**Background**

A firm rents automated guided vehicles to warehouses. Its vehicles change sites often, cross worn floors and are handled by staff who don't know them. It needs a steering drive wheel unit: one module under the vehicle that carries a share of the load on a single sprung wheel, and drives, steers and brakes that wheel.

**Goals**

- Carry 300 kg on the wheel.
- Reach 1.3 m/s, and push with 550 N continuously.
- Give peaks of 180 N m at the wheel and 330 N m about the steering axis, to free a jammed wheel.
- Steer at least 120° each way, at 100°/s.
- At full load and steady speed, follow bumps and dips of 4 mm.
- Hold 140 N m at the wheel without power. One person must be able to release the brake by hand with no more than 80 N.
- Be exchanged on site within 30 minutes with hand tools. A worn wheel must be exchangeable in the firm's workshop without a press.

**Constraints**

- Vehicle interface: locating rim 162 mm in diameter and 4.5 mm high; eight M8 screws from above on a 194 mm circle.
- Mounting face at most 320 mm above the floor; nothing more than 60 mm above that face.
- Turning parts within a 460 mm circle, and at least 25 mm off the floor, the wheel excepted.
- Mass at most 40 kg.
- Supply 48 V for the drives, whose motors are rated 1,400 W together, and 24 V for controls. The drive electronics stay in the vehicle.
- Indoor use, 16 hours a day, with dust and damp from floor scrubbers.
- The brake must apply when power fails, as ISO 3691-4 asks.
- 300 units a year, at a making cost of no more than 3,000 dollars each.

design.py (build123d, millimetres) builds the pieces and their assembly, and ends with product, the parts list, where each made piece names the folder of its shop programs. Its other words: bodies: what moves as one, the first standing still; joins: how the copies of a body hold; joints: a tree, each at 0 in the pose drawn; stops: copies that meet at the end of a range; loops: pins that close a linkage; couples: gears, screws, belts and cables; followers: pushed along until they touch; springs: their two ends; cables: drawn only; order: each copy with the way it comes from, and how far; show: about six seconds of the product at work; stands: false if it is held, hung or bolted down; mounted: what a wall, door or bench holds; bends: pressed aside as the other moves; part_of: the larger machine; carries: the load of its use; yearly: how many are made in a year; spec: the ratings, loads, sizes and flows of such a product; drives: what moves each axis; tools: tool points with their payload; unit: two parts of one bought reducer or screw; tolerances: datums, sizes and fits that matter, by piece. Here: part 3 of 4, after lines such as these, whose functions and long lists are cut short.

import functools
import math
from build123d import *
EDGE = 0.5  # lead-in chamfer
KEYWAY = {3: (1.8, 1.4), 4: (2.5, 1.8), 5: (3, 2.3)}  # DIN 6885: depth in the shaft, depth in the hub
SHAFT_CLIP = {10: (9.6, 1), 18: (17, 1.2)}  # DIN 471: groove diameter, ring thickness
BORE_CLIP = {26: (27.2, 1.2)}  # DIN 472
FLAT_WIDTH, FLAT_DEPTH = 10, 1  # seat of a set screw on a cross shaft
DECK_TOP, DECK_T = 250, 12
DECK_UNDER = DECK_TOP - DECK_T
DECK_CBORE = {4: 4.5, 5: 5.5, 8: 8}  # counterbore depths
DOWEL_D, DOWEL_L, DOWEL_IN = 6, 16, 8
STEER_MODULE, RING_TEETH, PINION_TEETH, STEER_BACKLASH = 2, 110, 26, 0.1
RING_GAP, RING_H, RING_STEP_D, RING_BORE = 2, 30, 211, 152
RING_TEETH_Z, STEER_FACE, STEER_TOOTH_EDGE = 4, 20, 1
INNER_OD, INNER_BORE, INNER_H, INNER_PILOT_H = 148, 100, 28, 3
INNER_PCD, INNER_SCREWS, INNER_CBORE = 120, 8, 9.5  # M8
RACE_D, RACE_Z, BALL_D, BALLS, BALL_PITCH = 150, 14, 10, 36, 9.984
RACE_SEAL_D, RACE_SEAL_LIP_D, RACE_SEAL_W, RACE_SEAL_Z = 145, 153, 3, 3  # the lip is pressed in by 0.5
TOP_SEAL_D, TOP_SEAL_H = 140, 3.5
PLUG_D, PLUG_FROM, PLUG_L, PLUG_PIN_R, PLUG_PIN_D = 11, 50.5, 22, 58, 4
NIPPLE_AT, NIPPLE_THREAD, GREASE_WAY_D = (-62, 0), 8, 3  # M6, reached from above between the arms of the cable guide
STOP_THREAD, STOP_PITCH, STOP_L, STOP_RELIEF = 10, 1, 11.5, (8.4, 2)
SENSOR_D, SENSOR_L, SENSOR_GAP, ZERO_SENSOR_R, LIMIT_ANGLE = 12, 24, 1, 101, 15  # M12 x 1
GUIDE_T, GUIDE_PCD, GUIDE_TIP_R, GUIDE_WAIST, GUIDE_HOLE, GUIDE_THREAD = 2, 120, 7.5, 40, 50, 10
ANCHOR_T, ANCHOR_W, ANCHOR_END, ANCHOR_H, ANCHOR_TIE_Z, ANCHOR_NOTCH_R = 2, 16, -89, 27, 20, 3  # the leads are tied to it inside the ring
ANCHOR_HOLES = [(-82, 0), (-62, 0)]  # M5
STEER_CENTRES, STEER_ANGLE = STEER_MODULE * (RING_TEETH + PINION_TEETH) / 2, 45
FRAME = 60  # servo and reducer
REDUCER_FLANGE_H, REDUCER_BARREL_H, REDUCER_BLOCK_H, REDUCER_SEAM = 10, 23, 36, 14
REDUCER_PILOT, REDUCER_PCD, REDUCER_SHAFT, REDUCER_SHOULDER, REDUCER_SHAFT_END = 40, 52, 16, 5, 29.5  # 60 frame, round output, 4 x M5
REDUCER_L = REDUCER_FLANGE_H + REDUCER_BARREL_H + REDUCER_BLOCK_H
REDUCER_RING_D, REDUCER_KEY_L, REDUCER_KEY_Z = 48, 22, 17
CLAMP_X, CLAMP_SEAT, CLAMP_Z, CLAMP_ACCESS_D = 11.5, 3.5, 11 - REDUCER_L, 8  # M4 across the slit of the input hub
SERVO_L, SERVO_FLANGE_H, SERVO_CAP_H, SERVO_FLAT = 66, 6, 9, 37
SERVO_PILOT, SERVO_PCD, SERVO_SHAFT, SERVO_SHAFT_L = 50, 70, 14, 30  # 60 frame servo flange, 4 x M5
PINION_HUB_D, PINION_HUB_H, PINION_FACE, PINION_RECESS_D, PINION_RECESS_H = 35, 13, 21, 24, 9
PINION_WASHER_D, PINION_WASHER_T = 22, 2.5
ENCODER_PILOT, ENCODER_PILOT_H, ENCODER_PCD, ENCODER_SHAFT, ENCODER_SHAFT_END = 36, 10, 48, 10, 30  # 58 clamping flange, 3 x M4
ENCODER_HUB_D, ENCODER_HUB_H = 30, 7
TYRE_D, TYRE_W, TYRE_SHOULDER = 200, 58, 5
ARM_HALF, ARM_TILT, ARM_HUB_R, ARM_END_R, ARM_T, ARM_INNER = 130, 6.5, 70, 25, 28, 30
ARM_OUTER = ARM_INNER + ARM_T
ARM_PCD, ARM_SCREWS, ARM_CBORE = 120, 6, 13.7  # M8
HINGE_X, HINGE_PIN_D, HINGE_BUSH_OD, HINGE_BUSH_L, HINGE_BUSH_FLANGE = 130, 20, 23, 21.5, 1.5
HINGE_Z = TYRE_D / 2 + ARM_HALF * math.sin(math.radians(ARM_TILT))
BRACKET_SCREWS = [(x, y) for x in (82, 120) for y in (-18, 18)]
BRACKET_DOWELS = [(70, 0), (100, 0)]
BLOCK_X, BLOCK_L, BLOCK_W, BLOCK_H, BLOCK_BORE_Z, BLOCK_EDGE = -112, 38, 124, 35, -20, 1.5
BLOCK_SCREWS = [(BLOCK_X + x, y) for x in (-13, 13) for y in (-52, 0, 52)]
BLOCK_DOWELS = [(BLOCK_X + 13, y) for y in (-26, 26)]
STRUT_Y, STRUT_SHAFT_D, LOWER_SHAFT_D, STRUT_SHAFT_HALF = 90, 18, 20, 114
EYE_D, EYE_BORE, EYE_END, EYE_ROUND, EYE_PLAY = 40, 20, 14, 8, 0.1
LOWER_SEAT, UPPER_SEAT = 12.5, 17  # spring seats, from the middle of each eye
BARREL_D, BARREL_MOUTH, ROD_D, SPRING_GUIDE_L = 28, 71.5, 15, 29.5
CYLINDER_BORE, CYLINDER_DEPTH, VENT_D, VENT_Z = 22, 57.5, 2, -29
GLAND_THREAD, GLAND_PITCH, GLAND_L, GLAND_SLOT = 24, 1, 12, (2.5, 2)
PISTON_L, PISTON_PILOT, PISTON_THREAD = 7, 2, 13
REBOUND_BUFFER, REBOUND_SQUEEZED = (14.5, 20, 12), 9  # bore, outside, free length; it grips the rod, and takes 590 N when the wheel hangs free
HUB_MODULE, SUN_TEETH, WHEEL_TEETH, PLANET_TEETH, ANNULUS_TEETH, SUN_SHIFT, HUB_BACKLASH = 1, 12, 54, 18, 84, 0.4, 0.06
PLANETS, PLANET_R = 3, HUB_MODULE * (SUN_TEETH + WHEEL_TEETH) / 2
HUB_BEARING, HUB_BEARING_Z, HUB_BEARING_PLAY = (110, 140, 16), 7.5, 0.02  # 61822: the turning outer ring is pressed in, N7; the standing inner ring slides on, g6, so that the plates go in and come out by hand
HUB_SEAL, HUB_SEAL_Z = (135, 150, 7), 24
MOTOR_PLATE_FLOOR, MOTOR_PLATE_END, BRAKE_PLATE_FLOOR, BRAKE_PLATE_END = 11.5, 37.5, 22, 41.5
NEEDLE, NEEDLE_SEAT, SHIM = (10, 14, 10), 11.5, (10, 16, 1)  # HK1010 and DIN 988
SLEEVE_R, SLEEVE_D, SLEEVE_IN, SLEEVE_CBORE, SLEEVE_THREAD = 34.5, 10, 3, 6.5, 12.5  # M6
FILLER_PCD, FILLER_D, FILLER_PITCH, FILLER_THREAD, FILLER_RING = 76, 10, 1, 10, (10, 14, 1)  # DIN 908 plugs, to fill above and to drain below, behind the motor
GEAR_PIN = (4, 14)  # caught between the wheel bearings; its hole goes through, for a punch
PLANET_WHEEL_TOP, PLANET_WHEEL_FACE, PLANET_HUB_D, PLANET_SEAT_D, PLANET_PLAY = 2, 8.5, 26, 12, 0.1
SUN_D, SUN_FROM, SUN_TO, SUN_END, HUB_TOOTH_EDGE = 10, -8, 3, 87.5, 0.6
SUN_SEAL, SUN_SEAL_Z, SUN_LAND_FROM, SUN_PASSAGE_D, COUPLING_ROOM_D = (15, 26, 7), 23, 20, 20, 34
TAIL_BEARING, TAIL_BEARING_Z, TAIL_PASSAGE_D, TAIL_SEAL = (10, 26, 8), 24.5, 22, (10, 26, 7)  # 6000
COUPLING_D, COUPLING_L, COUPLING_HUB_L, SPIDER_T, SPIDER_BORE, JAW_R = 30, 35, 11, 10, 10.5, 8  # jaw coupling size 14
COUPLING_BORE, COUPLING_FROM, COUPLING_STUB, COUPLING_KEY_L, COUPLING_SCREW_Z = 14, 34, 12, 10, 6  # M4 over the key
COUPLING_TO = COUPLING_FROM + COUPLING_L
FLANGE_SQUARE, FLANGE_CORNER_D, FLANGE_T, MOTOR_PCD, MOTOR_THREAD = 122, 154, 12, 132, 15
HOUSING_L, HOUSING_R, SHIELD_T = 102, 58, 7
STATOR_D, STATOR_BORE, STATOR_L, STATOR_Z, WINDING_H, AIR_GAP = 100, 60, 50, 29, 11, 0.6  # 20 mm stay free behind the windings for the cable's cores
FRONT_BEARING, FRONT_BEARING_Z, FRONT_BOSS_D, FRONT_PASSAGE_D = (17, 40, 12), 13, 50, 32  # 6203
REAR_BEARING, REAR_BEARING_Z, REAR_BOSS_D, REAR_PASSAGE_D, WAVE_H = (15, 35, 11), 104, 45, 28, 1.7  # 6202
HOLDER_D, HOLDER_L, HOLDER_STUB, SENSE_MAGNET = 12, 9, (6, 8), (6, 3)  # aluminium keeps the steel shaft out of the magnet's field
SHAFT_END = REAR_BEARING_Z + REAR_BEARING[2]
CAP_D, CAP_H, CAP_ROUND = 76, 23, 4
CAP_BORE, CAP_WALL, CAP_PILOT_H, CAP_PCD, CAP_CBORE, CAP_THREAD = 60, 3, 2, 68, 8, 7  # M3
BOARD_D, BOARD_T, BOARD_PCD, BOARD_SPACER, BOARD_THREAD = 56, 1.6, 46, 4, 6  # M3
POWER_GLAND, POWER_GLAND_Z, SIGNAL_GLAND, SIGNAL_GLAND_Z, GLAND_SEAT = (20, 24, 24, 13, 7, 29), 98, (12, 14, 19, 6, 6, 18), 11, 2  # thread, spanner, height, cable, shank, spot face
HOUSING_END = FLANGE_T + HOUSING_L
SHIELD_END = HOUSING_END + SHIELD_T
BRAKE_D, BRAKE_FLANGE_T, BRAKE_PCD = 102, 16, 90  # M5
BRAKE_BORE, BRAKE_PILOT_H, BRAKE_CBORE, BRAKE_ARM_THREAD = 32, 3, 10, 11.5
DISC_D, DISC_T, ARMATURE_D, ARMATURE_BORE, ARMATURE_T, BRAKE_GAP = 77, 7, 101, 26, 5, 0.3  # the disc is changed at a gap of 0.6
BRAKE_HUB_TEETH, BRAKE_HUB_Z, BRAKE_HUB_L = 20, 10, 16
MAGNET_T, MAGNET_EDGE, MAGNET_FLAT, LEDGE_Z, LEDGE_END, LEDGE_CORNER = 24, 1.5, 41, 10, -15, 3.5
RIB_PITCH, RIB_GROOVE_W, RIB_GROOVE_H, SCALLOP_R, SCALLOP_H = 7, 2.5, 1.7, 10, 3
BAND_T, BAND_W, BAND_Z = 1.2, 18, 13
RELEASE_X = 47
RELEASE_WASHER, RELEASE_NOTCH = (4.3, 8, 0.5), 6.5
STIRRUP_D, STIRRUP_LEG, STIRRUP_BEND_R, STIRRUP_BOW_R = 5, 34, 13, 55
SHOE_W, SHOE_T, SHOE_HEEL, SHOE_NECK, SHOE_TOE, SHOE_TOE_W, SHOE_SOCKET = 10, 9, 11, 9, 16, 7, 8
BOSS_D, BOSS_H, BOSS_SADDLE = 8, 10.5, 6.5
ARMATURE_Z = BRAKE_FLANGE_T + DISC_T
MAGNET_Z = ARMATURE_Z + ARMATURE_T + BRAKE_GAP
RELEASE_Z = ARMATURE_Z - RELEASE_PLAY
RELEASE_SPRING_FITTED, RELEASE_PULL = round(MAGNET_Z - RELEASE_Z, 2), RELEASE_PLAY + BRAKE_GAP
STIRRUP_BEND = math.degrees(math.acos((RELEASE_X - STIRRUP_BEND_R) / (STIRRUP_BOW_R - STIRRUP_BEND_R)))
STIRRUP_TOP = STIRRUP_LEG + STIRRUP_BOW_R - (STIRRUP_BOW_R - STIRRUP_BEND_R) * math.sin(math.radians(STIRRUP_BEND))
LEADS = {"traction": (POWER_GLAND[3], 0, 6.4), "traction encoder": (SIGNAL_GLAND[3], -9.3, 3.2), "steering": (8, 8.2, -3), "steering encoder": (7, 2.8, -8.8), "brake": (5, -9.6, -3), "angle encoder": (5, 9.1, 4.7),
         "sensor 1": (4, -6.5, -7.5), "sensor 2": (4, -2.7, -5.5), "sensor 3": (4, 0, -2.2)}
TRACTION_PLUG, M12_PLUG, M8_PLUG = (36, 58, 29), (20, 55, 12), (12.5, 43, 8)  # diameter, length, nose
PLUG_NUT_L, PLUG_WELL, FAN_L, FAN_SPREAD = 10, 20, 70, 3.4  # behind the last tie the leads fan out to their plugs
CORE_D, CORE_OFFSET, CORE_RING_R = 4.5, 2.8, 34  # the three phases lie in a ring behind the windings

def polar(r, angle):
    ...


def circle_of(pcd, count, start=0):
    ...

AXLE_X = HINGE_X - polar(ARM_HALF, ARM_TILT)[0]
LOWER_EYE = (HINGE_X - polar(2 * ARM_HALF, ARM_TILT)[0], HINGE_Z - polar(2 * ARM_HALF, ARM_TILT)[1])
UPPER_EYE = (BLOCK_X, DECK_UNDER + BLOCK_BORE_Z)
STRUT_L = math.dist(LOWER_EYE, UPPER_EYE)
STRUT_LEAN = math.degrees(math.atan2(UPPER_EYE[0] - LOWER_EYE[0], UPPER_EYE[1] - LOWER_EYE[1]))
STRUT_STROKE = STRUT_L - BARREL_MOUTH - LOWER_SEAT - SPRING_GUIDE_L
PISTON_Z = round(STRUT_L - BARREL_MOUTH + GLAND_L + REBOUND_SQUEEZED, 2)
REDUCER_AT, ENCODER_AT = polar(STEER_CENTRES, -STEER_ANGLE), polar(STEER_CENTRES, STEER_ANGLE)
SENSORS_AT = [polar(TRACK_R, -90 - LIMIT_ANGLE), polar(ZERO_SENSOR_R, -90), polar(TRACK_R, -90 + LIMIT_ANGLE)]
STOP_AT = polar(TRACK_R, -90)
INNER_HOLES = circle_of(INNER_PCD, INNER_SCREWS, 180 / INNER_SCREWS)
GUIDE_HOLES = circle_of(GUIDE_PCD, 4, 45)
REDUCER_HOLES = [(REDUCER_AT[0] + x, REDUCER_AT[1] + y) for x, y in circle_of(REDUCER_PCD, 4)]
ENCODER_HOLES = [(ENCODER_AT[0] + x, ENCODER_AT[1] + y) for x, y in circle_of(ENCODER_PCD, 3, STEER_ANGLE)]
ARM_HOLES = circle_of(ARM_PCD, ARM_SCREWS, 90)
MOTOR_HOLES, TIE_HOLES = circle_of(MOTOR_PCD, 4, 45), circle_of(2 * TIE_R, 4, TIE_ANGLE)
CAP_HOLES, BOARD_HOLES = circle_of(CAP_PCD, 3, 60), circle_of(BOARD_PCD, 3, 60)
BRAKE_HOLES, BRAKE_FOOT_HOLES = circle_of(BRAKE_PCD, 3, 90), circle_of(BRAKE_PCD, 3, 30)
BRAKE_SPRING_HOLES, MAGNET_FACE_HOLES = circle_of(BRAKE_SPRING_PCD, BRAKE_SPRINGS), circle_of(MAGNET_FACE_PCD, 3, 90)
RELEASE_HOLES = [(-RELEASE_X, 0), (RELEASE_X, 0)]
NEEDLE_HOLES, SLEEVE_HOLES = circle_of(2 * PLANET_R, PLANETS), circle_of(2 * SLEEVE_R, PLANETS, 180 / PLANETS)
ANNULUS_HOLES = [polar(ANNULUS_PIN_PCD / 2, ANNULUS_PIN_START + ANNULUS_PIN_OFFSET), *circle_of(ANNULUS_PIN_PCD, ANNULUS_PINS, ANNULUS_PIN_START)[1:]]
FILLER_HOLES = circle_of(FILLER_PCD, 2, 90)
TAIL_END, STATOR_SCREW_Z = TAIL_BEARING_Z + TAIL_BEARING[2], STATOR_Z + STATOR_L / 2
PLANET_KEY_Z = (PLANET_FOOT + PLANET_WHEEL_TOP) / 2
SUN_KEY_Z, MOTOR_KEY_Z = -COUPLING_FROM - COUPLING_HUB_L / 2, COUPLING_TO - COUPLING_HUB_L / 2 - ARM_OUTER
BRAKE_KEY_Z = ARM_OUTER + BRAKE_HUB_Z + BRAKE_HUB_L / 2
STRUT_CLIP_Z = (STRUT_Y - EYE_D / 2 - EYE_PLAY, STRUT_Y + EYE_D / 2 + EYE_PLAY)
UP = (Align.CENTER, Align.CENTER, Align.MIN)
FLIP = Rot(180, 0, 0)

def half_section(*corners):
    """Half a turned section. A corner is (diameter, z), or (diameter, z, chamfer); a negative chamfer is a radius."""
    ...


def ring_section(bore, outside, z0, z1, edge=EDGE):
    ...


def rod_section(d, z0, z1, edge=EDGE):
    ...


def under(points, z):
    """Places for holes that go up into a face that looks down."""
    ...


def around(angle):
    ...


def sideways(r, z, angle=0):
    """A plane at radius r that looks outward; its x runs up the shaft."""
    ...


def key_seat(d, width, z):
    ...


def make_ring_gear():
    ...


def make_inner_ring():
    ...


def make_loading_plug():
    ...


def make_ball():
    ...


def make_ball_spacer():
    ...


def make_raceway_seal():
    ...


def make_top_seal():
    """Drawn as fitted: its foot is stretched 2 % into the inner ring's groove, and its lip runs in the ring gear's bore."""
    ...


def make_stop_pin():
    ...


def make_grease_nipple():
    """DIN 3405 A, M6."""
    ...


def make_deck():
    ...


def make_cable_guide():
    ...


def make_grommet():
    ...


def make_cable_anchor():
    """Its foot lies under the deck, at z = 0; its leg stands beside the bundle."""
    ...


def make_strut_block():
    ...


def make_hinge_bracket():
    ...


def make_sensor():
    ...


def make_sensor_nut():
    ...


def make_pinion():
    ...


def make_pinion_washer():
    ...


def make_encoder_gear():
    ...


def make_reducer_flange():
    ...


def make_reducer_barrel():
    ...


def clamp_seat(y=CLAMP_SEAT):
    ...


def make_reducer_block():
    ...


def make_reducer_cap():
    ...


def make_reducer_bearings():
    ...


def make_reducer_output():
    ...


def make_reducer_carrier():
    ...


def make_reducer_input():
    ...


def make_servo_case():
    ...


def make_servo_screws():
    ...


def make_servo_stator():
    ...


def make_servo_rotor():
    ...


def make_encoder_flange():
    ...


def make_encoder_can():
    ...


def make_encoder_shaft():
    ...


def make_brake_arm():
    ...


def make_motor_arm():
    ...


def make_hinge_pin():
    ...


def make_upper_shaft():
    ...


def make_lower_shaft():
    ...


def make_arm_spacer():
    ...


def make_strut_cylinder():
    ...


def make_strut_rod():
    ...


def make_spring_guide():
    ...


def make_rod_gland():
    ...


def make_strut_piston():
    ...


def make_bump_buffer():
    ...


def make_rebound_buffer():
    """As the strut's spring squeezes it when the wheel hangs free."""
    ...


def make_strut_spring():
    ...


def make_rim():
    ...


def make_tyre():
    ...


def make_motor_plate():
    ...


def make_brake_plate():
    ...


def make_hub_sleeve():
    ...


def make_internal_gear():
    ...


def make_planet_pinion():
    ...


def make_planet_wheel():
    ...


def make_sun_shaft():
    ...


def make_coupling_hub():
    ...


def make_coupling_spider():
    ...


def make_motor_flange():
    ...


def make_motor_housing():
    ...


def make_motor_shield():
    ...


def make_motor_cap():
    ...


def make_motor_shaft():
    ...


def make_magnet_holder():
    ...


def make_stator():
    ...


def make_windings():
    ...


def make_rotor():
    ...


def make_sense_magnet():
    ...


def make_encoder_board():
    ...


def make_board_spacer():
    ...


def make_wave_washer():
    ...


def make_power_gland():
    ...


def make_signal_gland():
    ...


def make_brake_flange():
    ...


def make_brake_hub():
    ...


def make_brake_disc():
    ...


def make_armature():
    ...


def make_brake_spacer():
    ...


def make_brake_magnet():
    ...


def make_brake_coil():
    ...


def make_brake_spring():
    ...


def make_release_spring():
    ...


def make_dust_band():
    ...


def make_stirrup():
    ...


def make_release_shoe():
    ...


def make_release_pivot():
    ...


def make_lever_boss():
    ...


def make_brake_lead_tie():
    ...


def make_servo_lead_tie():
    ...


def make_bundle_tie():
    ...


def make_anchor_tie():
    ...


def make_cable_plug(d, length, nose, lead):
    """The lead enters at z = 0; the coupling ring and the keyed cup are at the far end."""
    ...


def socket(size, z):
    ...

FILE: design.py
def make_cap_screw(d, length):
    """ISO 4762."""
    head, key = {3: (5.5, 2.5), 4: (7, 3), 5: (8.5, 4), 6: (10, 5), 8: (13, 6)}[d]
    with BuildPart() as screw:
        revolve(half_section((0, -length), (d, -length, min(0.12 * d, 0.6)), (d, 0), (head, 0), (head, d, 0.08 * d), (0, d)), Axis.Z)
        extrude(socket(key, d), -0.55 * d, mode=Mode.SUBTRACT)
    return screw.part


def make_guide_screw():
    """ISO 7380 M5 x 10."""
    with BuildPart() as screw:
        with BuildSketch(Plane.XZ):
            with BuildLine():
                Polyline((1.9, 2.75), (0, 2.75), (0, -10), (1.9, -10), (2.5, -9.4), (2.5, 0), (4.75, 0), (4.75, 0.4))
                RadiusArc((4.75, 0.4), (1.9, 2.75), -5)
            make_face()
        revolve(axis=Axis.Z)
        extrude(socket(3, 2.75), -2, mode=Mode.SUBTRACT)
    return screw.part


def make_set_screw(d, length):
    """ISO 4026."""
    with BuildPart() as screw:
        revolve(half_section((0, -length), (d, -length, 0.1 * d), (d, 0), (0, 0)), Axis.Z)
        extrude(socket(d / 2, 0), -0.6 * d, mode=Mode.SUBTRACT)
    return screw.part


def make_filler_plug():
    """DIN 908 M10 x 1."""
    with BuildPart() as plug:
        revolve(half_section((0, -8), (FILLER_D, -8, 0.7), (FILLER_D, 0), (14, 0), (14, 3, EDGE), (0, 3)), Axis.Z)
        extrude(socket(5, 3), -5, mode=Mode.SUBTRACT)
    return plug.part


def make_dowel(d, length):
    with BuildPart() as dowel:
        revolve(rod_section(d, 0, length, 0.1 * d), Axis.Z)
    return dowel.part


def make_washer(bore, outside, t):
    with BuildPart() as washer:
        Cylinder(outside / 2, t, align=UP)
        Hole(bore / 2)
    return washer.part


def make_key(width, length):
    """DIN 6885 A."""
    with BuildPart() as key:
        with BuildSketch():
            SlotOverall(length, width)
        extrude(amount=width)
        chamfer(key.edges().group_by(Axis.Z)[0] + key.edges().group_by(Axis.Z)[-1], 0.2)
    return key.part


def make_shaft_circlip(d):
    """DIN 471, as it sits in its groove."""
    (floor, t), (lug, back, eye, gap) = SHAFT_CLIP[d], {10: (3.3, 1.8, 1.5, 2.4), 18: (3.9, 2.4, 2, 3.6)}[d]
    r, across = floor / 2, gap / 2 + eye
    with BuildPart() as clip:
        with BuildSketch():
            with Locations((0, 0.2 * back)):
                Circle(r + 0.8 * back)
            Rectangle(gap + 4 * eye, r + lug, align=(Align.CENTER, Align.MAX))
            Circle(r + lug, mode=Mode.INTERSECT)
            Circle(r, mode=Mode.SUBTRACT)
            Rectangle(gap, 2 * d, align=(Align.CENTER, Align.MAX), mode=Mode.SUBTRACT)
            with Locations(*[(side * across, -math.sqrt((r + lug - eye) ** 2 - across**2)) for side in (-1, 1)]):
                Circle(eye / 2, mode=Mode.SUBTRACT)
        extrude(amount=t)
    return clip.part


def make_bore_circlip(d):
    """DIN 472, as it sits in its groove."""
    (floor, t), (lug, back, eye, gap) = BORE_CLIP[d], {26: (3.8, 2.8, 2, 5.3)}[d]
    r, across = floor / 2, gap / 2 + eye
    with BuildPart() as clip:
        with BuildSketch():
            Circle(r + back)
            with Locations((0, -0.2 * back)):
                Circle(r - 0.8 * back, mode=Mode.SUBTRACT)
            with Locations((0, -r)):
                Rectangle(gap + 4 * eye, 2 * lug + 1)
            Circle(r, mode=Mode.INTERSECT)
            Rectangle(gap, d, align=(Align.CENTER, Align.MAX), mode=Mode.SUBTRACT)
            with Locations(*[(side * across, -math.sqrt((r - lug + eye) ** 2 - across**2)) for side in (-1, 1)]):
                Circle(eye / 2, mode=Mode.SUBTRACT)
        extrude(amount=t)
    return clip.part


def make_inner_race(bore, outside, width):
    with BuildPart() as race:
        revolve(half_section((bore, 0, 0.3), (bore + 0.32 * (outside - bore), 0), (bore + 0.32 * (outside - bore), width), (bore, width, 0.3)), Axis.Z)
        with Locations((0, 0, width / 2)):  # raceway
            Torus((bore + outside) / 4, 0.14 * (outside - bore) + 0.05, mode=Mode.SUBTRACT)
    return race.part


def make_outer_race(bore, outside, width):
    """The outer ring with both seals, and its balls as one ring."""
    lip, ring = bore + 0.32 * (outside - bore) + 0.1, outside - 0.32 * (outside - bore)
    with BuildPart() as race:
        revolve(half_section((lip, 0.4), (ring, 0.4), (ring, 0), (outside, 0, 0.3), (outside, width, 0.3), (ring, width), (ring, width - 0.4), (lip, width - 0.4)), Axis.Z)
        with Locations((0, 0, width / 2)):
            Torus((bore + outside) / 4, 0.14 * (outside - bore))
    return race.part


def make_needle_bearing():
    bore, outside, width = NEEDLE
    with BuildPart() as bearing:
        revolve(half_section((bore + 0.6, 0), (outside, 0, -0.4), (outside, width, -0.4), (bore + 0.6, width), (bore + 0.6, width - 0.5), (outside - 1.2, width - 0.5), (outside - 1.2, 0.5), (bore + 0.6, 0.5)), Axis.Z)
        with Locations((0, 0, width / 2)):
            with PolarLocations(bore / 2 + 0.75, 18):
                Cylinder(0.745, width - 2)
    return bearing.part


def make_lip_seal(bore, outside, width):
    """The air side lies on z = 0."""
    room = outside - bore
    across = lambda share: bore + share * room
    with BuildPart() as seal:
        revolve(half_section((across(0.25), 0), (outside, 0, 0.4), (outside, width, 0.4), (across(0.75), width), (across(0.75), 0.28 * width), (across(0.35), 0.28 * width), (across(0.42), 0.85 * width), (across(0.25), 0.95 * width), (bore, 0.75 * width), (bore, 0.69 * width), (across(0.22), 0.28 * width)), Axis.Z)
    return seal.part


def make_eye_bush():
    with BuildPart() as bush:
        revolve(ring_section(STRUT_SHAFT_D, EYE_BORE, 0, EYE_D / 2, 0.2), Axis.Z)
    return bush.part


def make_hinge_bush():
    foot, t = HINGE_BUSH_FLANGE - HINGE_BUSH_L, HINGE_BUSH_FLANGE
    with BuildPart() as bush:
        revolve(half_section((HINGE_PIN_D, foot), (HINGE_BUSH_OD, foot, 0.3), (HINGE_BUSH_OD, 0), (30, 0), (30, t), (HINGE_PIN_D, t, -1.3)), Axis.Z)
    return bush.part


# ---- Frames of the assembly
def meshing(angle):
    """The turn at which a gear of the pinion's size, at that angle round the ring, is in mesh."""
    return angle + 180 + angle * RING_TEETH / PINION_TEETH + 180 / PINION_TEETH


def swung(angle):
    """The strut, from its lower eye to its upper, with the arms raised by that angle."""
    return Vector(UPPER_EYE) - Vector(HINGE_X, HINGE_Z) + Vector(polar(2 * ARM_HALF, ARM_TILT - angle))


def across(x, z, turn):
    """A frame whose z runs along the axle toward the brake."""
    return Pos(x, 0, z) * Rot(90, 0, 0) * Rot(0, 0, turn)


SWING = min((k / 100 for k in range(1000)), key=lambda a: abs(STRUT_L - swung(a).length - STRUT_STROKE + 0.02))  # where the struts close
STRUT_TURN = round(swung(0).get_angle(swung(SWING)), 2)
AXLE = across(AXLE_X, TYRE_D / 2, ARM_TILT)
SIDES = (AXLE, AXLE * FLIP)  # brake side, motor side
SUN = AXLE * around(180 / SUN_TEETH)
MOTOR, BRAKE = AXLE * FLIP * Pos(0, 0, ARM_OUTER), AXLE * Pos(0, 0, ARM_OUTER)
ROTOR = SUN * FLIP * Pos(0, 0, ARM_OUTER)
COUPLING = (SUN * FLIP * Pos(0, 0, COUPLING_FROM), SUN * Pos(0, 0, -COUPLING_TO))  # on the sun shaft, on the motor shaft
PLANET = [AXLE * around(360 * k / PLANETS) * Pos(PLANET_R, 0) for k in range(PLANETS)]
MAGNET = BRAKE * Pos(0, 0, MAGNET_Z)
STIRRUP = MAGNET * Pos(0, 0, LEDGE_Z + SHOE_T / 2)
HINGE, UPPER, LOWER = across(HINGE_X, HINGE_Z, -90), across(*UPPER_EYE, -90), across(*LOWER_EYE, -60)  # x points to the set screw
ROD = [Pos(LOWER_EYE[0], side * STRUT_Y, LOWER_EYE[1]) * Rot(0, STRUT_LEAN, 0) for side in (-1, 1)]
CYLINDER = [rod * Pos(0, 0, STRUT_L) * around(turn) for rod, turn in zip(ROD, (0, 180))]  # vents face inward
DECK = Pos(0, 0, DECK_TOP)
REDUCER, ENCODER = Pos(*REDUCER_AT, DECK_UNDER), Pos(*ENCODER_AT, DECK_UNDER)
SERVO = REDUCER * Pos(0, 0, -REDUCER_L)
PINION, ENCODER_SPINDLE = REDUCER * around(meshing(-STEER_ANGLE)), ENCODER * around(meshing(STEER_ANGLE) % (360 / PINION_TEETH) + 360 * 3 / PINION_TEETH)
PINION_SEAT = REDUCER_SHOULDER + PINION_HUB_H + PINION_FACE - PINION_RECESS_H
ENCODER_GEAR_Z = DECK_T + RING_GAP + RING_TEETH_Z - ENCODER_HUB_H
BALL_ANGLES = [0] + [180 + (k - BALLS / 2) * BALL_PITCH for k in range(1, BALLS)]
SPACER_ANGLES = [180 + (k + 0.5 - BALLS / 2) * BALL_PITCH for k in range(BALLS)]
POWER_OUTLET = MOTOR * Location(sideways(HOUSING_R - GLAND_SEAT, POWER_GLAND_Z))
SIGNAL_OUTLET = MOTOR * Location(sideways(CAP_D / 2 - GLAND_SEAT, SHIELD_END + SIGNAL_GLAND_Z))
BOARD_Z = SHIELD_END + CAP_PILOT_H + BOARD_SPACER

# The bundle is tied to the anchor, rises through the grommet and bows over to a tie on the vehicle's frame. The 410 mm between these ties
# take the steering's twist, 340 degrees a metre
BUNDLE_WAY = [((0, 0, DECK_UNDER + ANCHOR_TIE_Z), (0, 0, 1)), ((14, -2, 296), (0.68, 0, 0.73)), ((51, 10, 313), (0.83, 0.53, 0.15)), ((78, 55, 309), (0.22, 0.97, -0.15)),
              ((95, 118, 299), (0.35, 0.9, -0.2)), ((148, 168, 254), (0.7, 0.25, -0.65)), ((198, 178, 155), (0, 0, -1))]
BUNDLE = [Plane(origin=BUNDLE_WAY[0][0])]
for place, way in BUNDLE_WAY[1:]:
    last, way = BUNDLE[-1], Vector(way).normalized()
    BUNDLE.append(Plane(origin=place, x_dir=last.x_dir - (last.z_dir + way) * (last.x_dir.dot(way) / (1 + last.z_dir.dot(way))), z_dir=way))
PLUG = {name: Location(BUNDLE[-1]) * Pos(FAN_SPREAD * x, FAN_SPREAD * y, FAN_L) for name, (d, x, y) in LEADS.items()}

BRAKE_TIE = STIRRUP * Pos(-RELEASE_X, STIRRUP_LEG - 2) * Rot(-90, 0, 0)
SERVO_TIE = STIRRUP * Pos(0, STIRRUP_TOP - STIRRUP_BOW_R) * around(STIRRUP_BEND + 7) * Pos(STIRRUP_BOW_R, 0) * Rot(-90, 0, 0)

if __name__ == "__main__":
    ball, ball_spacer, sensor, sensor_nut, sensor_plug = make_ball(), make_ball_spacer(), make_sensor(), make_sensor_nut(), make_cable_plug(*M8_PLUG, "sensor 1")
    strut_cylinder, strut_rod, spring_guide, rod_gland, strut_piston, strut_spring = make_strut_cylinder(), make_strut_rod(), make_spring_guide(), make_rod_gland(), make_strut_piston(), make_strut_spring()
    bump_buffer, rebound_buffer, eye_bush, hinge_bush, strut_circlip, hub_circlip = make_bump_buffer(), make_rebound_buffer(), make_eye_bush(), make_hinge_bush(), make_shaft_circlip(STRUT_SHAFT_D), make_shaft_circlip(SUN_D)
    planet_pinion, planet_wheel, planet_key, needle_bearing, shim, hub_sleeve = make_planet_pinion(), make_planet_wheel(), make_key(4, 10), make_needle_bearing(), make_washer(SHIM[0] + 0.06, *SHIM[1:]), make_hub_sleeve()
    wheel_inner, wheel_outer, hub_seal, coupling_key = make_inner_race(*HUB_BEARING), make_outer_race(*HUB_BEARING), make_lip_seal(*HUB_SEAL), make_key(5, COUPLING_KEY_L)
    coupling_hub, coupling_screw, filler_plug, filler_ring = make_coupling_hub(), make_set_screw(4, 6), make_filler_plug(), make_washer(FILLER_RING[0] + 0.2, *FILLER_RING[1:])
    brake_spacer, brake_spring, release_shoe, release_pivot, release_spring, board_spacer = make_brake_spacer(), make_brake_spring(), make_release_shoe(), make_release_pivot(), make_release_spring(), make_board_spacer()
    dowel, gear_pin, guide_screw, shaft_set_screw, brake_washer, release_washer = make_dowel(DOWEL_D, DOWEL_L), make_dowel(*GEAR_PIN), make_guide_screw(), make_set_screw(6, 10), make_washer(5.3, 10, 1), make_washer(*RELEASE_WASHER)
    screw = functools.cache(make_cap_screw)
    assembly = Compound(children=[
        DECK * Pos(0, 0, RING_GAP) * make_ring_gear(),  # Ring gear-1
        DECK * make_inner_ring(),  # Inner ring-1
        *[DECK * Pos(*polar(RACE_D / 2, a), RACE_Z) * ball for a in BALL_ANGLES],  # Ball
        *[DECK * around(a) * Pos(RACE_D / 2 - 0.2, 0, RACE_Z) * Rot(90, 0, 0) * ball_spacer for a in SPACER_ANGLES],  # Ball spacer
        DECK * Pos(0, 0, RACE_SEAL_Z) * make_raceway_seal(),  # Raceway seal-1
        DECK * Pos(0, 0, INNER_H - TOP_SEAL_H) * make_top_seal(),  # Top seal-1
        DECK * Location(sideways(PLUG_FROM, RACE_Z)) * make_loading_plug(),  # Loading plug-1
        DECK * Pos(PLUG_PIN_R, 0, 3) * make_dowel(PLUG_PIN_D, 24),  # Plug pin-1
        DECK * Pos(*NIPPLE_AT, INNER_H) * make_grease_nipple(),  # Grease nipple-1
        *[DECK * Pos(*p, INNER_H - INNER_CBORE) * screw(8, 30) for p in INNER_HOLES],  # Ring screw
        Pos(0, 0, DECK_UNDER) * make_deck(),  # Deck-1
        DECK * Pos(*STOP_AT) * make_stop_pin(),  # Stop pin-1
        Pos(0, 0, DECK_UNDER) * make_cable_anchor(),  # Cable anchor-1
        *[p * guide_screw for p in under(ANCHOR_HOLES, DECK_UNDER - ANCHOR_T)],  # Anchor screw
        DECK * Pos(0, 0, INNER_H) * make_cable_guide(),  # Cable guide-1
        DECK * Pos(0, 0, INNER_H) * make_grommet(),  # Grommet-1
        *[DECK * Pos(*p, INNER_H + GUIDE_T) * guide_screw for p in GUIDE_HOLES],  # Guide screw
        *[DECK * Pos(*p, RING_GAP - SENSOR_GAP) * sensor for p in SENSORS_AT],  # Sensor
        *[Pos(*p, DECK_UNDER) * FLIP * sensor_nut for p in SENSORS_AT],  # Sensor nut
        Pos(BLOCK_X, 0, DECK_UNDER) * make_strut_block(),  # Strut block-1
        across(HINGE_X, HINGE_Z, 0) * make_hinge_bracket(),  # Hinge bracket-1
        *[Pos(*p, DECK_UNDER - DOWEL_IN) * dowel for p in BLOCK_DOWELS + BRACKET_DOWELS],  # Dowel
        *[DECK * Pos(*p, -DECK_CBORE[8]) * screw(8, 16) for p in BLOCK_SCREWS],  # Block screw
        *[DECK * Pos(*p, -DECK_CBORE[8]) * screw(8, 20) for p in BRACKET_SCREWS],  # Bracket screw
        REDUCER * make_reducer_flange(),  # Reducer flange-1
        REDUCER * make_reducer_barrel(),  # Reducer barrel-1
        REDUCER * make_reducer_block(),  # Reducer block-1
        REDUCER * make_reducer_bearings(),  # Reducer bearings-1
        PINION * make_reducer_output(),  # Reducer output-1
        REDUCER * make_reducer_carrier(),  # Reducer carrier-1
        REDUCER * make_reducer_input(),  # Reducer input-1
        REDUCER * Location(clamp_seat()) * screw(4, 12),  # Clamp screw-1
        REDUCER * Location(clamp_seat(FRAME / 2)) * make_reducer_cap(),  # Reducer cap-1
        *[DECK * Pos(*p, -DECK_CBORE[5]) * screw(5, 16) for p in REDUCER_HOLES],  # Reducer screw
        SERVO * make_servo_case(),  # Servo case-1
        SERVO * make_servo_screws(),  # Servo case screws-1
        SERVO * make_servo_stator(),  # Servo stator-1
        SERVO * make_servo_rotor(),  # Servo rotor-1
        *[SERVO * p * screw(5, 16) for p in under(circle_of(SERVO_PCD, 4, 45), -SERVO_FLANGE_H)],  # Servo screw
        PINION * Location(key_seat(REDUCER_SHAFT, 5, REDUCER_KEY_Z)) * make_key(5, REDUCER_KEY_L),  # Pinion key-1
        PINION * Pos(0, 0, REDUCER_SHOULDER) * make_pinion(),  # Pinion-1
        PINION * Pos(0, 0, PINION_SEAT) * make_pinion_washer(),  # Pinion washer-1
        PINION * Pos(0, 0, PINION_SEAT + PINION_WASHER_T) * screw(5, 12),  # Pinion screw-1
        ENCODER * make_encoder_flange(),  # Encoder flange-1
        ENCODER * make_encoder_can(),  # Encoder can-1
        ENCODER_SPINDLE * make_encoder_shaft(),  # Encoder shaft-1
        *[DECK * Pos(*p, -DECK_CBORE[4]) * screw(4, 16) for p in ENCODER_HOLES],  # Encoder screw
        ENCODER_SPINDLE * Pos(0, 0, ENCODER_GEAR_Z) * make_encoder_gear(),  # Encoder gear-1
        ENCODER_SPINDLE * Location(sideways(ENCODER_SHAFT / 2 - FLAT_DEPTH + 10, ENCODER_GEAR_Z + ENCODER_HUB_H / 2)) * make_set_screw(4, 10),  # Gear set screw-1
        SIDES[0] * Pos(0, 0, ARM_INNER) * make_brake_arm(),  # Brake arm-1
        SIDES[1] * Pos(0, 0, ARM_INNER) * make_motor_arm(),  # Motor arm-1
        *[side * Pos(*p, ARM_OUTER - ARM_CBORE) * screw(8, 20) for side in SIDES for p in ARM_HOLES],  # Arm screw
        *[side * Pos(ARM_HALF, 0, ARM_INNER) * FLIP * hinge_bush for side in SIDES],  # Hinge bush
        HINGE * make_hinge_pin(),  # Hinge pin-1
        UPPER * make_upper_shaft(),  # Upper shaft-1
        LOWER * make_lower_shaft(),  # Lower shaft-1
        LOWER * make_arm_spacer(),  # Arm spacer-1
        *[frame * Location(sideways(d / 2 - FLAT_DEPTH + 10, 0)) * shaft_set_screw for frame, d in ((HINGE, HINGE_PIN_D), (LOWER, LOWER_SHAFT_D))],  # Shaft set screw
        UPPER * Location(sideways(STRUT_SHAFT_D / 2 - FLAT_DEPTH + 6, 0)) * make_set_screw(6, 6),  # Block set screw-1
        *[across(*eye, 0) * side * Pos(0, 0, STRUT_CLIP_Z[1]) * around(turn) * strut_circlip for eye, turns in ((UPPER_EYE, (0, 0)), (LOWER_EYE, (0, 180))) for side, turn in zip((Rot(), FLIP), turns)],  # Outer circlip
        *[across(*UPPER_EYE, 0) * side * Pos(0, 0, STRUT_CLIP_Z[0]) * Rot(0, 180, 0) * strut_circlip for side in (Rot(), FLIP)],  # Inner circlip
        *[frame * strut_cylinder for frame in CYLINDER],  # Strut cylinder
        *[frame * Pos(0, 0, -BARREL_MOUTH) * rod_gland for frame in CYLINDER],  # Rod gland
        *[frame * Pos(0, 0, CYLINDER_DEPTH - BARREL_MOUTH) * FLIP * bump_buffer for frame in CYLINDER],  # Bump buffer
        *[frame * strut_rod for frame in ROD],  # Strut rod
        *[frame * Pos(0, 0, LOWER_SEAT) * spring_guide for frame in ROD],  # Spring guide
        *[frame * Pos(0, 0, LOWER_SEAT) * strut_spring for frame in ROD],  # Strut spring
        *[frame * Pos(0, 0, PISTON_Z - REBOUND_SQUEEZED) * rebound_buffer for frame in ROD],  # Rebound buffer
        *[frame * Pos(0, 0, PISTON_Z) * strut_piston for frame in ROD],  # Strut piston
        *[frame * Pos(0, 0, PISTON_Z + PISTON_L) * screw(6, 16) for frame in ROD],  # Piston screw
        *[frame * Rot(turn, 0, 0) * eye_bush for frame in CYLINDER + ROD for turn in (90, -90)],  # Eye bush
        AXLE * make_rim(),  # Rim-1
        AXLE * make_tyre(),  # Tyre-1
        AXLE * make_internal_gear(),  # Internal gear-1
        *[AXLE * Pos(*p, -GEAR_PIN[1] / 2) * gear_pin for p in ANNULUS_HOLES],  # Gear pin
        SIDES[0] * make_brake_plate(),  # Brake plate-1
        SIDES[1] * make_motor_plate(),  # Motor plate-1
        *[SIDES[1] * Pos(*p, MOTOR_PLATE_END) * filler_ring for p in FILLER_HOLES],  # Filler ring
        *[SIDES[1] * Pos(*p, MOTOR_PLATE_END + FILLER_RING[2]) * filler_plug for p in FILLER_HOLES],  # Filler plug
        *[side * Pos(0, 0, HUB_BEARING_Z) * wheel_inner for side in SIDES],  # Wheel bearing inner
        *[side * Pos(0, 0, HUB_BEARING_Z) * wheel_outer for side in SIDES],  # Wheel bearing outer
        *[side * Pos(0, 0, HUB_SEAL_Z + HUB_SEAL[2]) * FLIP * hub_seal for side in SIDES],  # Hub seal
        *[AXLE * Pos(*p, -MOTOR_PLATE_FLOOR - SLEEVE_IN) * hub_sleeve for p in SLEEVE_HOLES],  # Hub sleeve
        *[AXLE * Pos(*p, BRAKE_PLATE_END - SLEEVE_CBORE) * screw(6, 60) for p in SLEEVE_HOLES],  # Hub screw
        *[frame * side * Pos(0, 0, floor + 0.3) * needle_bearing for side, floor in ((Rot(), BRAKE_PLATE_FLOOR), (FLIP, MOTOR_PLATE_FLOOR)) for frame in PLANET],  # Needle bearing
        *[frame * Pos(0, 0, z) * shim for z in (BRAKE_PLATE_FLOOR - SHIM[2], -MOTOR_PLATE_FLOOR) for frame in PLANET],  # Thrust shim
        *[frame * planet_pinion for frame in PLANET],  # Planet pinion
        *[frame * planet_wheel for frame in PLANET],  # Planet wheel
        *[frame * Location(key_seat(PLANET_SEAT_D, 4, PLANET_KEY_Z)) * planet_key for frame in PLANET],  # Planet key
        SUN * make_sun_shaft(),  # Sun shaft-1
        SIDES[1] * Pos(0, 0, SUN_SEAL_Z + SUN_SEAL[2]) * FLIP * make_lip_seal(*SUN_SEAL),  # Sun seal-1
        *[SUN * Pos(0, 0, z) * side * hub_circlip for z, side in ((TAIL_BEARING_Z, FLIP), (TAIL_END, Rot()))],  # Sun circlip
        AXLE * Pos(0, 0, TAIL_BEARING_Z) * make_inner_race(*TAIL_BEARING),  # Tail bearing inner-1
        AXLE * Pos(0, 0, TAIL_BEARING_Z) * make_outer_race(*TAIL_BEARING),  # Tail bearing outer-1
        AXLE * Pos(0, 0, TAIL_END) * make_bore_circlip(TAIL_BEARING[1]),  # Tail bearing circlip-1
        AXLE * Pos(0, 0, BRAKE_PLATE_END) * FLIP * make_lip_seal(*TAIL_SEAL),  # Tail seal-1
        *[frame * Location(key_seat(COUPLING_BORE, 5, z)) * coupling_key for frame, z in ((SUN, SUN_KEY_Z), (ROTOR, MOTOR_KEY_Z))],  # Coupling key
        *[frame * coupling_hub for frame in COUPLING],  # Coupling hub
        *[frame * Location(sideways(COUPLING_BORE / 2 - KEYWAY[5][0] + 5 + 6, COUPLING_SCREW_Z)) * coupling_screw for frame in COUPLING],  # Coupling screw
        COUPLING[0] * Pos(0, 0, COUPLING_L / 2) * make_coupling_spider(),  # Coupling spider-1
        MOTOR * make_motor_flange(),  # Motor flange-1
        MOTOR * Pos(0, 0, FLANGE_T) * make_motor_housing(),  # Motor housing-1
        MOTOR * Pos(0, 0, HOUSING_END) * make_motor_shield(),  # Motor shield-1
        MOTOR * Pos(0, 0, SHIELD_END) * make_motor_cap(),  # Motor cap-1
        MOTOR * Pos(0, 0, STATOR_Z) * make_stator(),  # Stator-1
        MOTOR * Pos(0, 0, STATOR_Z) * make_windings(),  # Windings-1
        MOTOR * Location(sideways(HOUSING_R, STATOR_SCREW_Z)) * shaft_set_screw,  # Stator screw-1
        ROTOR * Pos(0, 0, STATOR_Z) * make_rotor(),  # Rotor-1
        ROTOR * make_motor_shaft(),  # Motor shaft-1
        MOTOR * Pos(0, 0, FRONT_BEARING_Z) * make_inner_race(*FRONT_BEARING),  # Front bearing inner-1
        MOTOR * Pos(0, 0, FRONT_BEARING_Z) * make_outer_race(*FRONT_BEARING),  # Front bearing outer-1
        MOTOR * Pos(0, 0, REAR_BEARING_Z) * make_inner_race(*REAR_BEARING),  # Rear bearing inner-1
        MOTOR * Pos(0, 0, REAR_BEARING_Z) * make_outer_race(*REAR_BEARING),  # Rear bearing outer-1
        MOTOR * Pos(0, 0, REAR_BEARING_Z + REAR_BEARING[2]) * make_wave_washer(),  # Wave washer-1
        ROTOR * Pos(0, 0, SHAFT_END) * make_magnet_holder(),  # Magnet holder-1
        ROTOR * Pos(0, 0, SHAFT_END + HOLDER_L - SENSE_MAGNET[1]) * make_sense_magnet(),  # Sense magnet-1
        MOTOR * Pos(0, 0, BOARD_Z + BOARD_T) * FLIP * make_encoder_board(),  # Encoder board-1
        *[MOTOR * Pos(*p, BOARD_Z - BOARD_SPACER) * board_spacer for p in BOARD_HOLES],  # Board spacer
        *[MOTOR * Pos(*p, BOARD_Z + BOARD_T) * screw(3, 10) for p in BOARD_HOLES],  # Board screw
        *[MOTOR * Pos(*p, SHIELD_END + CAP_H - CAP_CBORE) * screw(3, 20) for p in CAP_HOLES],  # Cap screw
        *[MOTOR * Pos(*p, SHIELD_END) * screw(5, 120) for p in TIE_HOLES],  # Tie screw
        *[MOTOR * Pos(*p, FLANGE_T) * screw(8, 25) for p in MOTOR_HOLES],  # Motor screw
        POWER_OUTLET * make_power_gland(),  # Power gland-1
        SIGNAL_OUTLET * make_signal_gland(),  # Signal gland-1
        BRAKE * make_brake_flange(),  # Brake flange-1
        *[BRAKE * Pos(*p, BRAKE_FLANGE_T - BRAKE_CBORE) * screw(5, 16) for p in BRAKE_FOOT_HOLES],  # Brake flange screw
        SUN * Location(key_seat(SUN_D, 3, BRAKE_KEY_Z)) * make_key(3, 10),  # Brake key-1
        SUN * Pos(0, 0, ARM_OUTER + BRAKE_HUB_Z) * make_brake_hub(),  # Brake hub-1
        *[SUN * Pos(0, 0, BRAKE_KEY_Z) * side * Pos(0, 0, BRAKE_HUB_L / 2) * hub_circlip for side in (FLIP, Rot())],  # Hub circlip
        SUN * Pos(0, 0, ARM_OUTER + BRAKE_FLANGE_T) * make_brake_disc(),  # Brake disc-1
        BRAKE * Pos(0, 0, ARMATURE_Z) * make_armature(),  # Armature-1
        *[BRAKE * Pos(*p, BRAKE_FLANGE_T) * brake_spacer for p in BRAKE_HOLES],  # Brake spacer
        MAGNET * make_brake_magnet(),  # Brake magnet-1
        MAGNET * make_brake_coil(),  # Brake coil-1
        *[MAGNET * Pos(*p, -BRAKE_GAP) * brake_spring for p in BRAKE_SPRING_HOLES],  # Brake spring
        *[MAGNET * Pos(*p, MAGNET_T - SCALLOP_H) * brake_washer for p in BRAKE_HOLES],  # Brake washer
        *[MAGNET * Pos(*p, MAGNET_T - SCALLOP_H + 1) * screw(5, 45) for p in BRAKE_HOLES],  # Brake screw
        BRAKE * Pos(0, 0, BAND_Z) * make_dust_band(),  # Dust band-1
        STIRRUP * make_stirrup(),  # Stirrup-1
        *[STIRRUP * Pos(*p) * release_shoe for p in RELEASE_HOLES],  # Release shoe
        *[STIRRUP * Pos(*p) * Rot(0, 90, 0) * release_pivot for p in RELEASE_HOLES],  # Release pivot
        STIRRUP * Pos(0, STIRRUP_TOP + STIRRUP_D / 2 - BOSS_SADDLE) * Rot(-90, 0, 0) * make_lever_boss(),  # Lever boss-1
        *[BRAKE * p * release_washer for p in under(RELEASE_HOLES, RELEASE_Z)],  # Release washer
        *[BRAKE * p * screw(4, 25) for p in under(RELEASE_HOLES, RELEASE_Z - RELEASE_WASHER[2])],  # Release bolt
        *[BRAKE * Pos(*p, RELEASE_Z) * release_spring for p in RELEASE_HOLES],  # Release spring
        BRAKE_TIE * make_brake_lead_tie(),  # Brake lead tie-1
        SERVO_TIE * make_servo_lead_tie(),  # Servo lead tie-1
        Location(BUNDLE[0]) * make_anchor_tie(),  # Anchor tie-1
        *[Location(BUNDLE[k]) * around(200) * make_bundle_tie() for k in (1, -1)],  # Bundle tie
        PLUG["traction"] * make_cable_plug(*TRACTION_PLUG, "traction"),  # Traction plug-1
        PLUG["traction encoder"] * make_cable_plug(*M12_PLUG, "traction encoder"),  # Traction encoder plug-1
        PLUG["steering"] * make_cable_plug(*M12_PLUG, "steering"),  # Steering plug-1
        PLUG["steering encoder"] * make_cable_plug(*M12_PLUG, "steering encoder"),  # Steering encoder plug-1
        PLUG["brake"] * make_cable_plug(*M12_PLUG, "brake"),  # Brake plug-1
        PLUG["angle encoder"] * make_cable_plug(*M12_PLUG, "angle encoder"),  # Angle encoder plug-1
        *[PLUG[f"sensor {k}"] * sensor_plug for k in (1, 2, 3)],  # Sensor plug
    ])


def made(folder, material, finish, **more):
    return {"folder": folder, "material": material, "finish": finish, **more}


def bought(name, material, finish, grams, **more):
    return {"bought": name, "material": material, "finish": finish, "grams": grams, **more}


def standard(name, finish="blackened steel"):
    return {"bought": name, "finish": finish}


def thread(male, d, pitch, start, end):
    return {"male": male, "d": d, "pitch": pitch, "from": list(start), "to": list(end)}


def copies(name, *numbers):
    """Copies 1 to n of a piece, or the ones from a first to a last."""
    return [f"{name}-{k}" for k in range(numbers[0] if len(numbers) > 1 else 1, numbers[-1] + 1)]


def one(*names):
    return [f"{name}-1" for name in names]


def spot(frame, x=0, y=0, z=0):
    return [round(v, 3) for v in (frame * Pos(x, y, z)).position]


def heading(frame, x=0, y=0, z=1):
    return [round(v, 5) for v in ((frame * Pos(x, y, z)).position - frame.position).normalized()]


def put(names, way=None, travel=0, **more):
    return {"put": [names] if isinstance(names, str) else names, **({"from": way, "travel": travel} if way else {}), **more}


def group(name, *steps):
    return {"group": name, "steps": list(steps)}


def hinge(name, on, frame, **more):
    return {"name": name, "type": "hinge", "on": on, "moves": name, "at": spot(frame), "axis": heading(frame), **more}


def loaded(name, angle):
    """A ball or spacer goes in at the plug's hole and is pushed round to its place."""
    turn = {"turn": {"at": [0, 0, DECK_TOP], "axis": ABOVE, "angle": -angle}} if angle else {}
    return put(name, [-1, 0, 0], 40, **turn)


def lead(name, finish, *way):
    """A cable from its motor or sensor, up the steering axis in its own place in the bundle, to its plug."""
    d, *slot = LEADS[name]
    bundle = [on("chassis" if k else "deck", Location(plane), (*slot, 0), ABOVE) for k, plane in enumerate(BUNDLE)]
    return cable(d, finish, *way, *bundle, *[on("chassis", PLUG[name], (0, 0, z), ABOVE) for z in (0, PLUG_WELL)])


def cable(d, finish, *way):
    return {"d": d, "finish": finish, "through": [[body, list(place), list(Vector(towards).normalized())] for body, place, towards in way]}


def on(body, frame, place, towards):
    return (body, spot(frame, *place), heading(frame, *towards))


def sensor_lead(k, *way):
    return lead(f"sensor {k}", "grey plastic", ("deck", (*SENSORS_AT[k - 1], DECK_TOP + RING_GAP - SENSOR_GAP - SENSOR_L - 2), BELOW), *way)


def phase(y, z, side, end):
    """A core of the traction cable, from the gland round the room behind the windings to its coil."""
    ring = lambda angle, height, fall: on("arms", MOTOR * around(side * angle), (CORE_RING_R, 0, height), (0, side, -fall))
    mouth, z = HOUSING_R - GLAND_SEAT - POWER_GLAND[4], POWER_GLAND_Z + z
    return cable(CORE_D, "black rubber", on("arms", MOTOR, (mouth, y, z), (-1, 0, 0)), ring(44, z, 0), ring(end, STATOR_Z + STATOR_L + WINDING_H, 0.5))


def strut_groups(k):
    """The cylinder takes its piston and gland first. A press then pushes the rod in against the spring, and the piston screw goes in through the eye."""
    mouth = heading(ROD[0], z=-1)
    return [group(f"rod {k}", put(f"Strut rod-{k}"), put(f"Eye bush-{2 * k + 3}", NEAR, 30), put(f"Eye bush-{2 * k + 4}", FAR, 30), *[put(f"{name}-{k}", ALONG_STRUT, 130) for name in ("Spring guide", "Strut spring")]),
            group(f"strut {k}", put(f"Strut cylinder-{k}"), *[put(f"{name}-{k}", mouth, 70) for name in ("Bump buffer", "Strut piston", "Rebound buffer", "Rod gland")], put(f"@rod {k}", mouth, 70), put(f"Piston screw-{k}", ALONG_STRUT, 80),
                  put(f"Eye bush-{2 * k - 1}", (NEAR, FAR)[k - 1], 30), put(f"Eye bush-{2 * k}", (FAR, NEAR)[k - 1], 30))]


def bearing(name, k=1):
    return [f"{name} bearing inner-{k}", f"{name} bearing outer-{k}"]


ABOVE, BELOW, NEAR, FAR, ALONG_STRUT = [0, 0, 1], [0, 0, -1], [0, -1, 0], [0, 1, 0], heading(ROD[0])
STEER_RATIO, HUB_RATIOS = RING_TEETH / PINION_TEETH, (WHEEL_TEETH / SUN_TEETH, ANNULUS_TEETH / PLANET_TEETH)
RELEASE = round(math.degrees(math.asin((SHOE_T / 2 + RELEASE_PULL) / math.hypot(SHOE_HEEL, SHOE_T / 2)) - math.atan2(SHOE_T / 2, SHOE_HEEL)), 2)  # the shoes rock on their heels

AL, C45, CRMO, CASE, MILD, BRONZE = "aluminium 6061-T6", "steel C45", "alloy steel 42CrMo4", "case-hardening steel 16MnCr5", "mild steel S235", "phosphor bronze"
BLACK, BLACK_AL, BRIGHT = "blackened steel", "black anodised", "zinc steel"
REDUCER_NAME = "planetary steering reducer, 60 frame, two stages, 35:1, 44 N m, shaft 16 in tapered roller bearings for 3.2 kN radial"
SERVO_NAME = "servo motor, 60 frame, 48 V 400 W, 1.27 N m, 3000 rpm, with encoder"
ENCODER_NAME = "absolute multi-turn encoder 58 mm, 24 V, CAN, shaft 10"
MOTOR_NAME = "frameless servo motor 100 x 50, 48 V 1000 W, 3.2 N m, 3000 rpm, with thermistor"
WHEEL_BEARING_NAME = "ball bearing 61822-2RS C3, 110 x 140 x 16, 28 kN"
REDUCER_PARTS = one("Reducer flange", "Reducer barrel", "Reducer block", "Reducer bearings")
SERVO_PARTS = one("Servo case", "Servo case screws", "Servo stator")
STIRRUP_PARTS = one("Stirrup", "Lever boss") + copies("Release shoe", 2)
PLUGS = one("Traction plug", "Traction encoder plug", "Steering plug", "Steering encoder plug", "Brake plug", "Angle encoder plug") + copies("Sensor plug", 3)

product = {
    "name": "AGV steering drive wheel unit",
    "yearly": 300,
    "pieces": {
        "Ring gear": made("ring_gear", CRMO, BLACK),
        "Inner ring": made("inner_ring", CRMO, BLACK),
        "Loading plug": made("loading_plug", C45, BLACK),
        "Deck": made("deck", AL, BLACK_AL, threads=[thread(False, d, pitch, (*p, 0), (*p, DECK_T)) for places, d, pitch in ((SENSORS_AT, SENSOR_D, 1), ([STOP_AT], STOP_THREAD, STOP_PITCH)) for p in places]),
        "Cable guide": made("cable_guide", "stainless steel 304", "stainless steel"),
        "Strut block": made("strut_block", AL, BLACK_AL),
        "Hinge bracket": made("hinge_bracket", AL, BLACK_AL),
        "Pinion": made("pinion", CASE, BLACK),
        "Pinion washer": made("pinion_washer", C45, BLACK),
        "Encoder gear": made("encoder_gear", "acetal (POM)", "white plastic"),
        "Brake arm": made("brake_arm", AL, "aluminium"),
        "Motor arm": made("motor_arm", AL, "aluminium"),
        "Hinge pin": made("hinge_pin", CRMO, BLACK),
        "Upper shaft": made("upper_shaft", CRMO, BLACK),
        "Lower shaft": made("lower_shaft", CRMO, BLACK),
        "Arm spacer": made("arm_spacer", C45, BLACK),
        "Strut cylinder": made("strut_cylinder", C45, BLACK, threads=[thread(False, GLAND_THREAD, GLAND_PITCH, (0, 0, -BARREL_MOUTH), (0, 0, GLAND_L - 2 - BARREL_MOUTH))]),
        "Strut rod": made("strut_rod", CRMO, BLACK),
        "Spring guide": made("spring_guide", "stainless steel 303", "stainless steel"),
        "Rod gland": made("rod_gland", BRONZE, "bronze", threads=[thread(True, GLAND_THREAD, GLAND_PITCH, (0, 0, 0), (0, 0, GLAND_L))]),
        "Strut piston": made("strut_piston", BRONZE, "bronze"),
        "Strut spring": made("strut_spring", "spring steel", "black paint"),
        "Rim": made("rim", C45, BRIGHT),
        "Tyre": made("tyre", "rubber NR", "black rubber"),
        "Internal gear": made("internal_gear", CRMO, "steel"),
        "Brake plate": made("brake_plate", "aluminium 7075-T6", "aluminium"),
        "Motor plate": made("motor_plate", "aluminium 7075-T6", "aluminium"),
        "Hub sleeve": made("hub_sleeve", CRMO, "steel"),
        "Planet pinion": made("planet_pinion", CASE, "steel"),
        "Planet wheel": made("planet_wheel", CASE, "steel"),
        "Sun shaft": made("sun_shaft", CASE, "steel"),
        "Motor flange": made("motor_flange", AL, BLACK_AL),
        "Motor housing": made("motor_housing", "aluminium 6063-T6", BLACK_AL),
        "Motor shield": made("motor_shield", AL, BLACK_AL),
        "Motor cap": made("motor_cap", AL, BLACK_AL),
        "Motor shaft": made("motor_shaft", C45, "steel"),
        "Magnet holder": made("magnet_holder", AL, "aluminium"),
        "Encoder board": made("encoder_board", "FR4", "green"),
        "Brake flange": made("brake_flange", C45, BRIGHT),
        "Brake hub": made("brake_hub", C45, BLACK),
        "Armature": made("armature", MILD, BLACK),
        "Brake spacer": made("brake_spacer", C45, BRIGHT),
        "Brake magnet": made("brake_magnet", MILD, "#2b2b2d paint"),
        "Brake spring": made("brake_spring", "spring steel", "steel"),
        "Stirrup": made("stirrup", CRMO, BRIGHT),
        "Release shoe": made("release_shoe", CRMO, BRIGHT),
        "Release pivot": made("release_pivot", C45, BRIGHT),
        "Lever boss": made("lever_boss", MILD, BRIGHT),
        "Release spring": made("release_spring", "spring steel", "steel"),
        "Stop pin": made("stop_pin", CRMO, BLACK, threads=[thread(True, STOP_THREAD, STOP_PITCH, (0, 0, -STOP_L), (0, 0, -STOP_RELIEF[1]))]),
        "Cable anchor": made("cable_anchor", "stainless steel 304", "stainless steel"),
        "Reducer flange": bought(REDUCER_NAME, "aluminium", BLACK_AL, 65, threads=[thread(False, 5, 0.8, (*p, 0), (*p, -REDUCER_FLANGE_H)) for p in circle_of(REDUCER_PCD, 4)]),
        "Reducer barrel": bought(REDUCER_NAME, "steel", "polished steel", 190),
        "Reducer block": bought(REDUCER_NAME, "aluminium", BLACK_AL, 230, threads=[thread(False, 5, 0.8, (*p, -REDUCER_L), (*p, 12 - REDUCER_L)) for p in circle_of(SERVO_PCD, 4, 45)]),
        "Reducer bearings": bought(REDUCER_NAME, "bearing steel", "steel", 130),
        "Reducer output": bought(REDUCER_NAME, "hardened steel", "steel", 160, threads=[thread(False, 5, 0.8, (0, 0, REDUCER_SHAFT_END), (0, 0, REDUCER_SHAFT_END - 12))]),
        "Reducer carrier": bought(REDUCER_NAME, "hardened steel", "steel", 60),
        "Reducer input": bought(REDUCER_NAME, "hardened steel", "steel", 90, threads=[thread(False, 4, 0.7, (CLAMP_X, -0.75, CLAMP_Z), (CLAMP_X, -11, CLAMP_Z))]),
        "Reducer cap": bought("plastic plug for an 8 mm access hole", "pa66", "black plastic", 0.3),
        "Servo case": bought(SERVO_NAME, "aluminium", BLACK_AL, 320),
        "Servo case screws": bought(SERVO_NAME, "steel", BRIGHT, 1),
        "Servo stator": bought(SERVO_NAME, "laminated steel and copper", "copper", 400),
        "Servo rotor": bought(SERVO_NAME, "steel with neodymium magnets", "steel", 230),
        "Encoder flange": bought(ENCODER_NAME, "aluminium", BLACK_AL, 190, threads=[thread(False, 4, 0.7, (*p, 0), (*p, -11)) for p in circle_of(ENCODER_PCD, 3, STEER_ANGLE)]),
        "Encoder can": bought(ENCODER_NAME, "aluminium", "aluminium", 90),
        "Encoder shaft": bought(ENCODER_NAME, "stainless steel", "stainless steel", 50),
        "Sensor": bought("inductive proximity sensor M12 x 1, 24 V, NPN normally closed, 2 mm", "nickel-plated brass", "nickel", 15, threads=[thread(True, SENSOR_D, 1, (0, 0, 0), (0, 0, -SENSOR_L))]),
        "Sensor nut": bought("thin panel nut M12x1, hexagon 17, 4 thick, brass", "brass", "nickel", 4.5, threads=[thread(False, SENSOR_D, 1, (0, 0, 0), (0, 0, 4))]),
        "Stator": bought(MOTOR_NAME, "laminated silicon steel", "steel", 1550),
        "Windings": bought(MOTOR_NAME, "copper, potted", "copper", 550),
        "Rotor": bought(MOTOR_NAME, "laminated steel with neodymium magnets", "nickel", 720),
        "Sense magnet": bought("encoder magnet 6 x 3, neodymium N35H, magnetised across its diameter", "neodymium", "nickel", 0.6),
        "Coupling hub": bought("hub of a jaw coupling size 14, 30 x 35, bore 14 with keyway", "aluminium", "aluminium", 20, threads=[thread(False, 4, 0.7, (COUPLING_D / 2, 0, COUPLING_SCREW_Z), (COUPLING_BORE / 2 + KEYWAY[5][1], 0, COUPLING_SCREW_Z))]),
        "Coupling spider": bought("spider of a jaw coupling size 14, 98 Shore A, 12.5 N m", "polyurethane rubber", "red plastic", 5),
        "Brake coil": bought("brake coil 24 V 25 W, potted", "copper in epoxy", "copper", 170),
        "Brake disc": bought("brake friction disc 77 x 7 with toothed bore, 8 N m", "aluminium with friction linings", "#6b5b45 plastic", 60),
        "Dust band": bought("dust band for a 102 mm brake, 18 wide, nbr, stretched on", "rubber", "black rubber", 7),
        "Wheel bearing inner": bought(WHEEL_BEARING_NAME, "bearing steel", "steel", 200),
        "Wheel bearing outer": bought(WHEEL_BEARING_NAME, "bearing steel", "steel", 300),
        **{f"{name} bearing {ring}": standard(f"BEARING {number}", "steel") for name, number in (("Tail", 6000), ("Front", 6203), ("Rear", 6202)) for ring in ("inner", "outer")},
        "Needle bearing": bought("drawn cup needle bearing HK1010, 10 x 14 x 10", "bearing steel", "bright steel", 4.1),
        "Thrust shim": bought("shim ring 10 x 16 x 1, steel, DIN 988", "steel", "steel", 1),
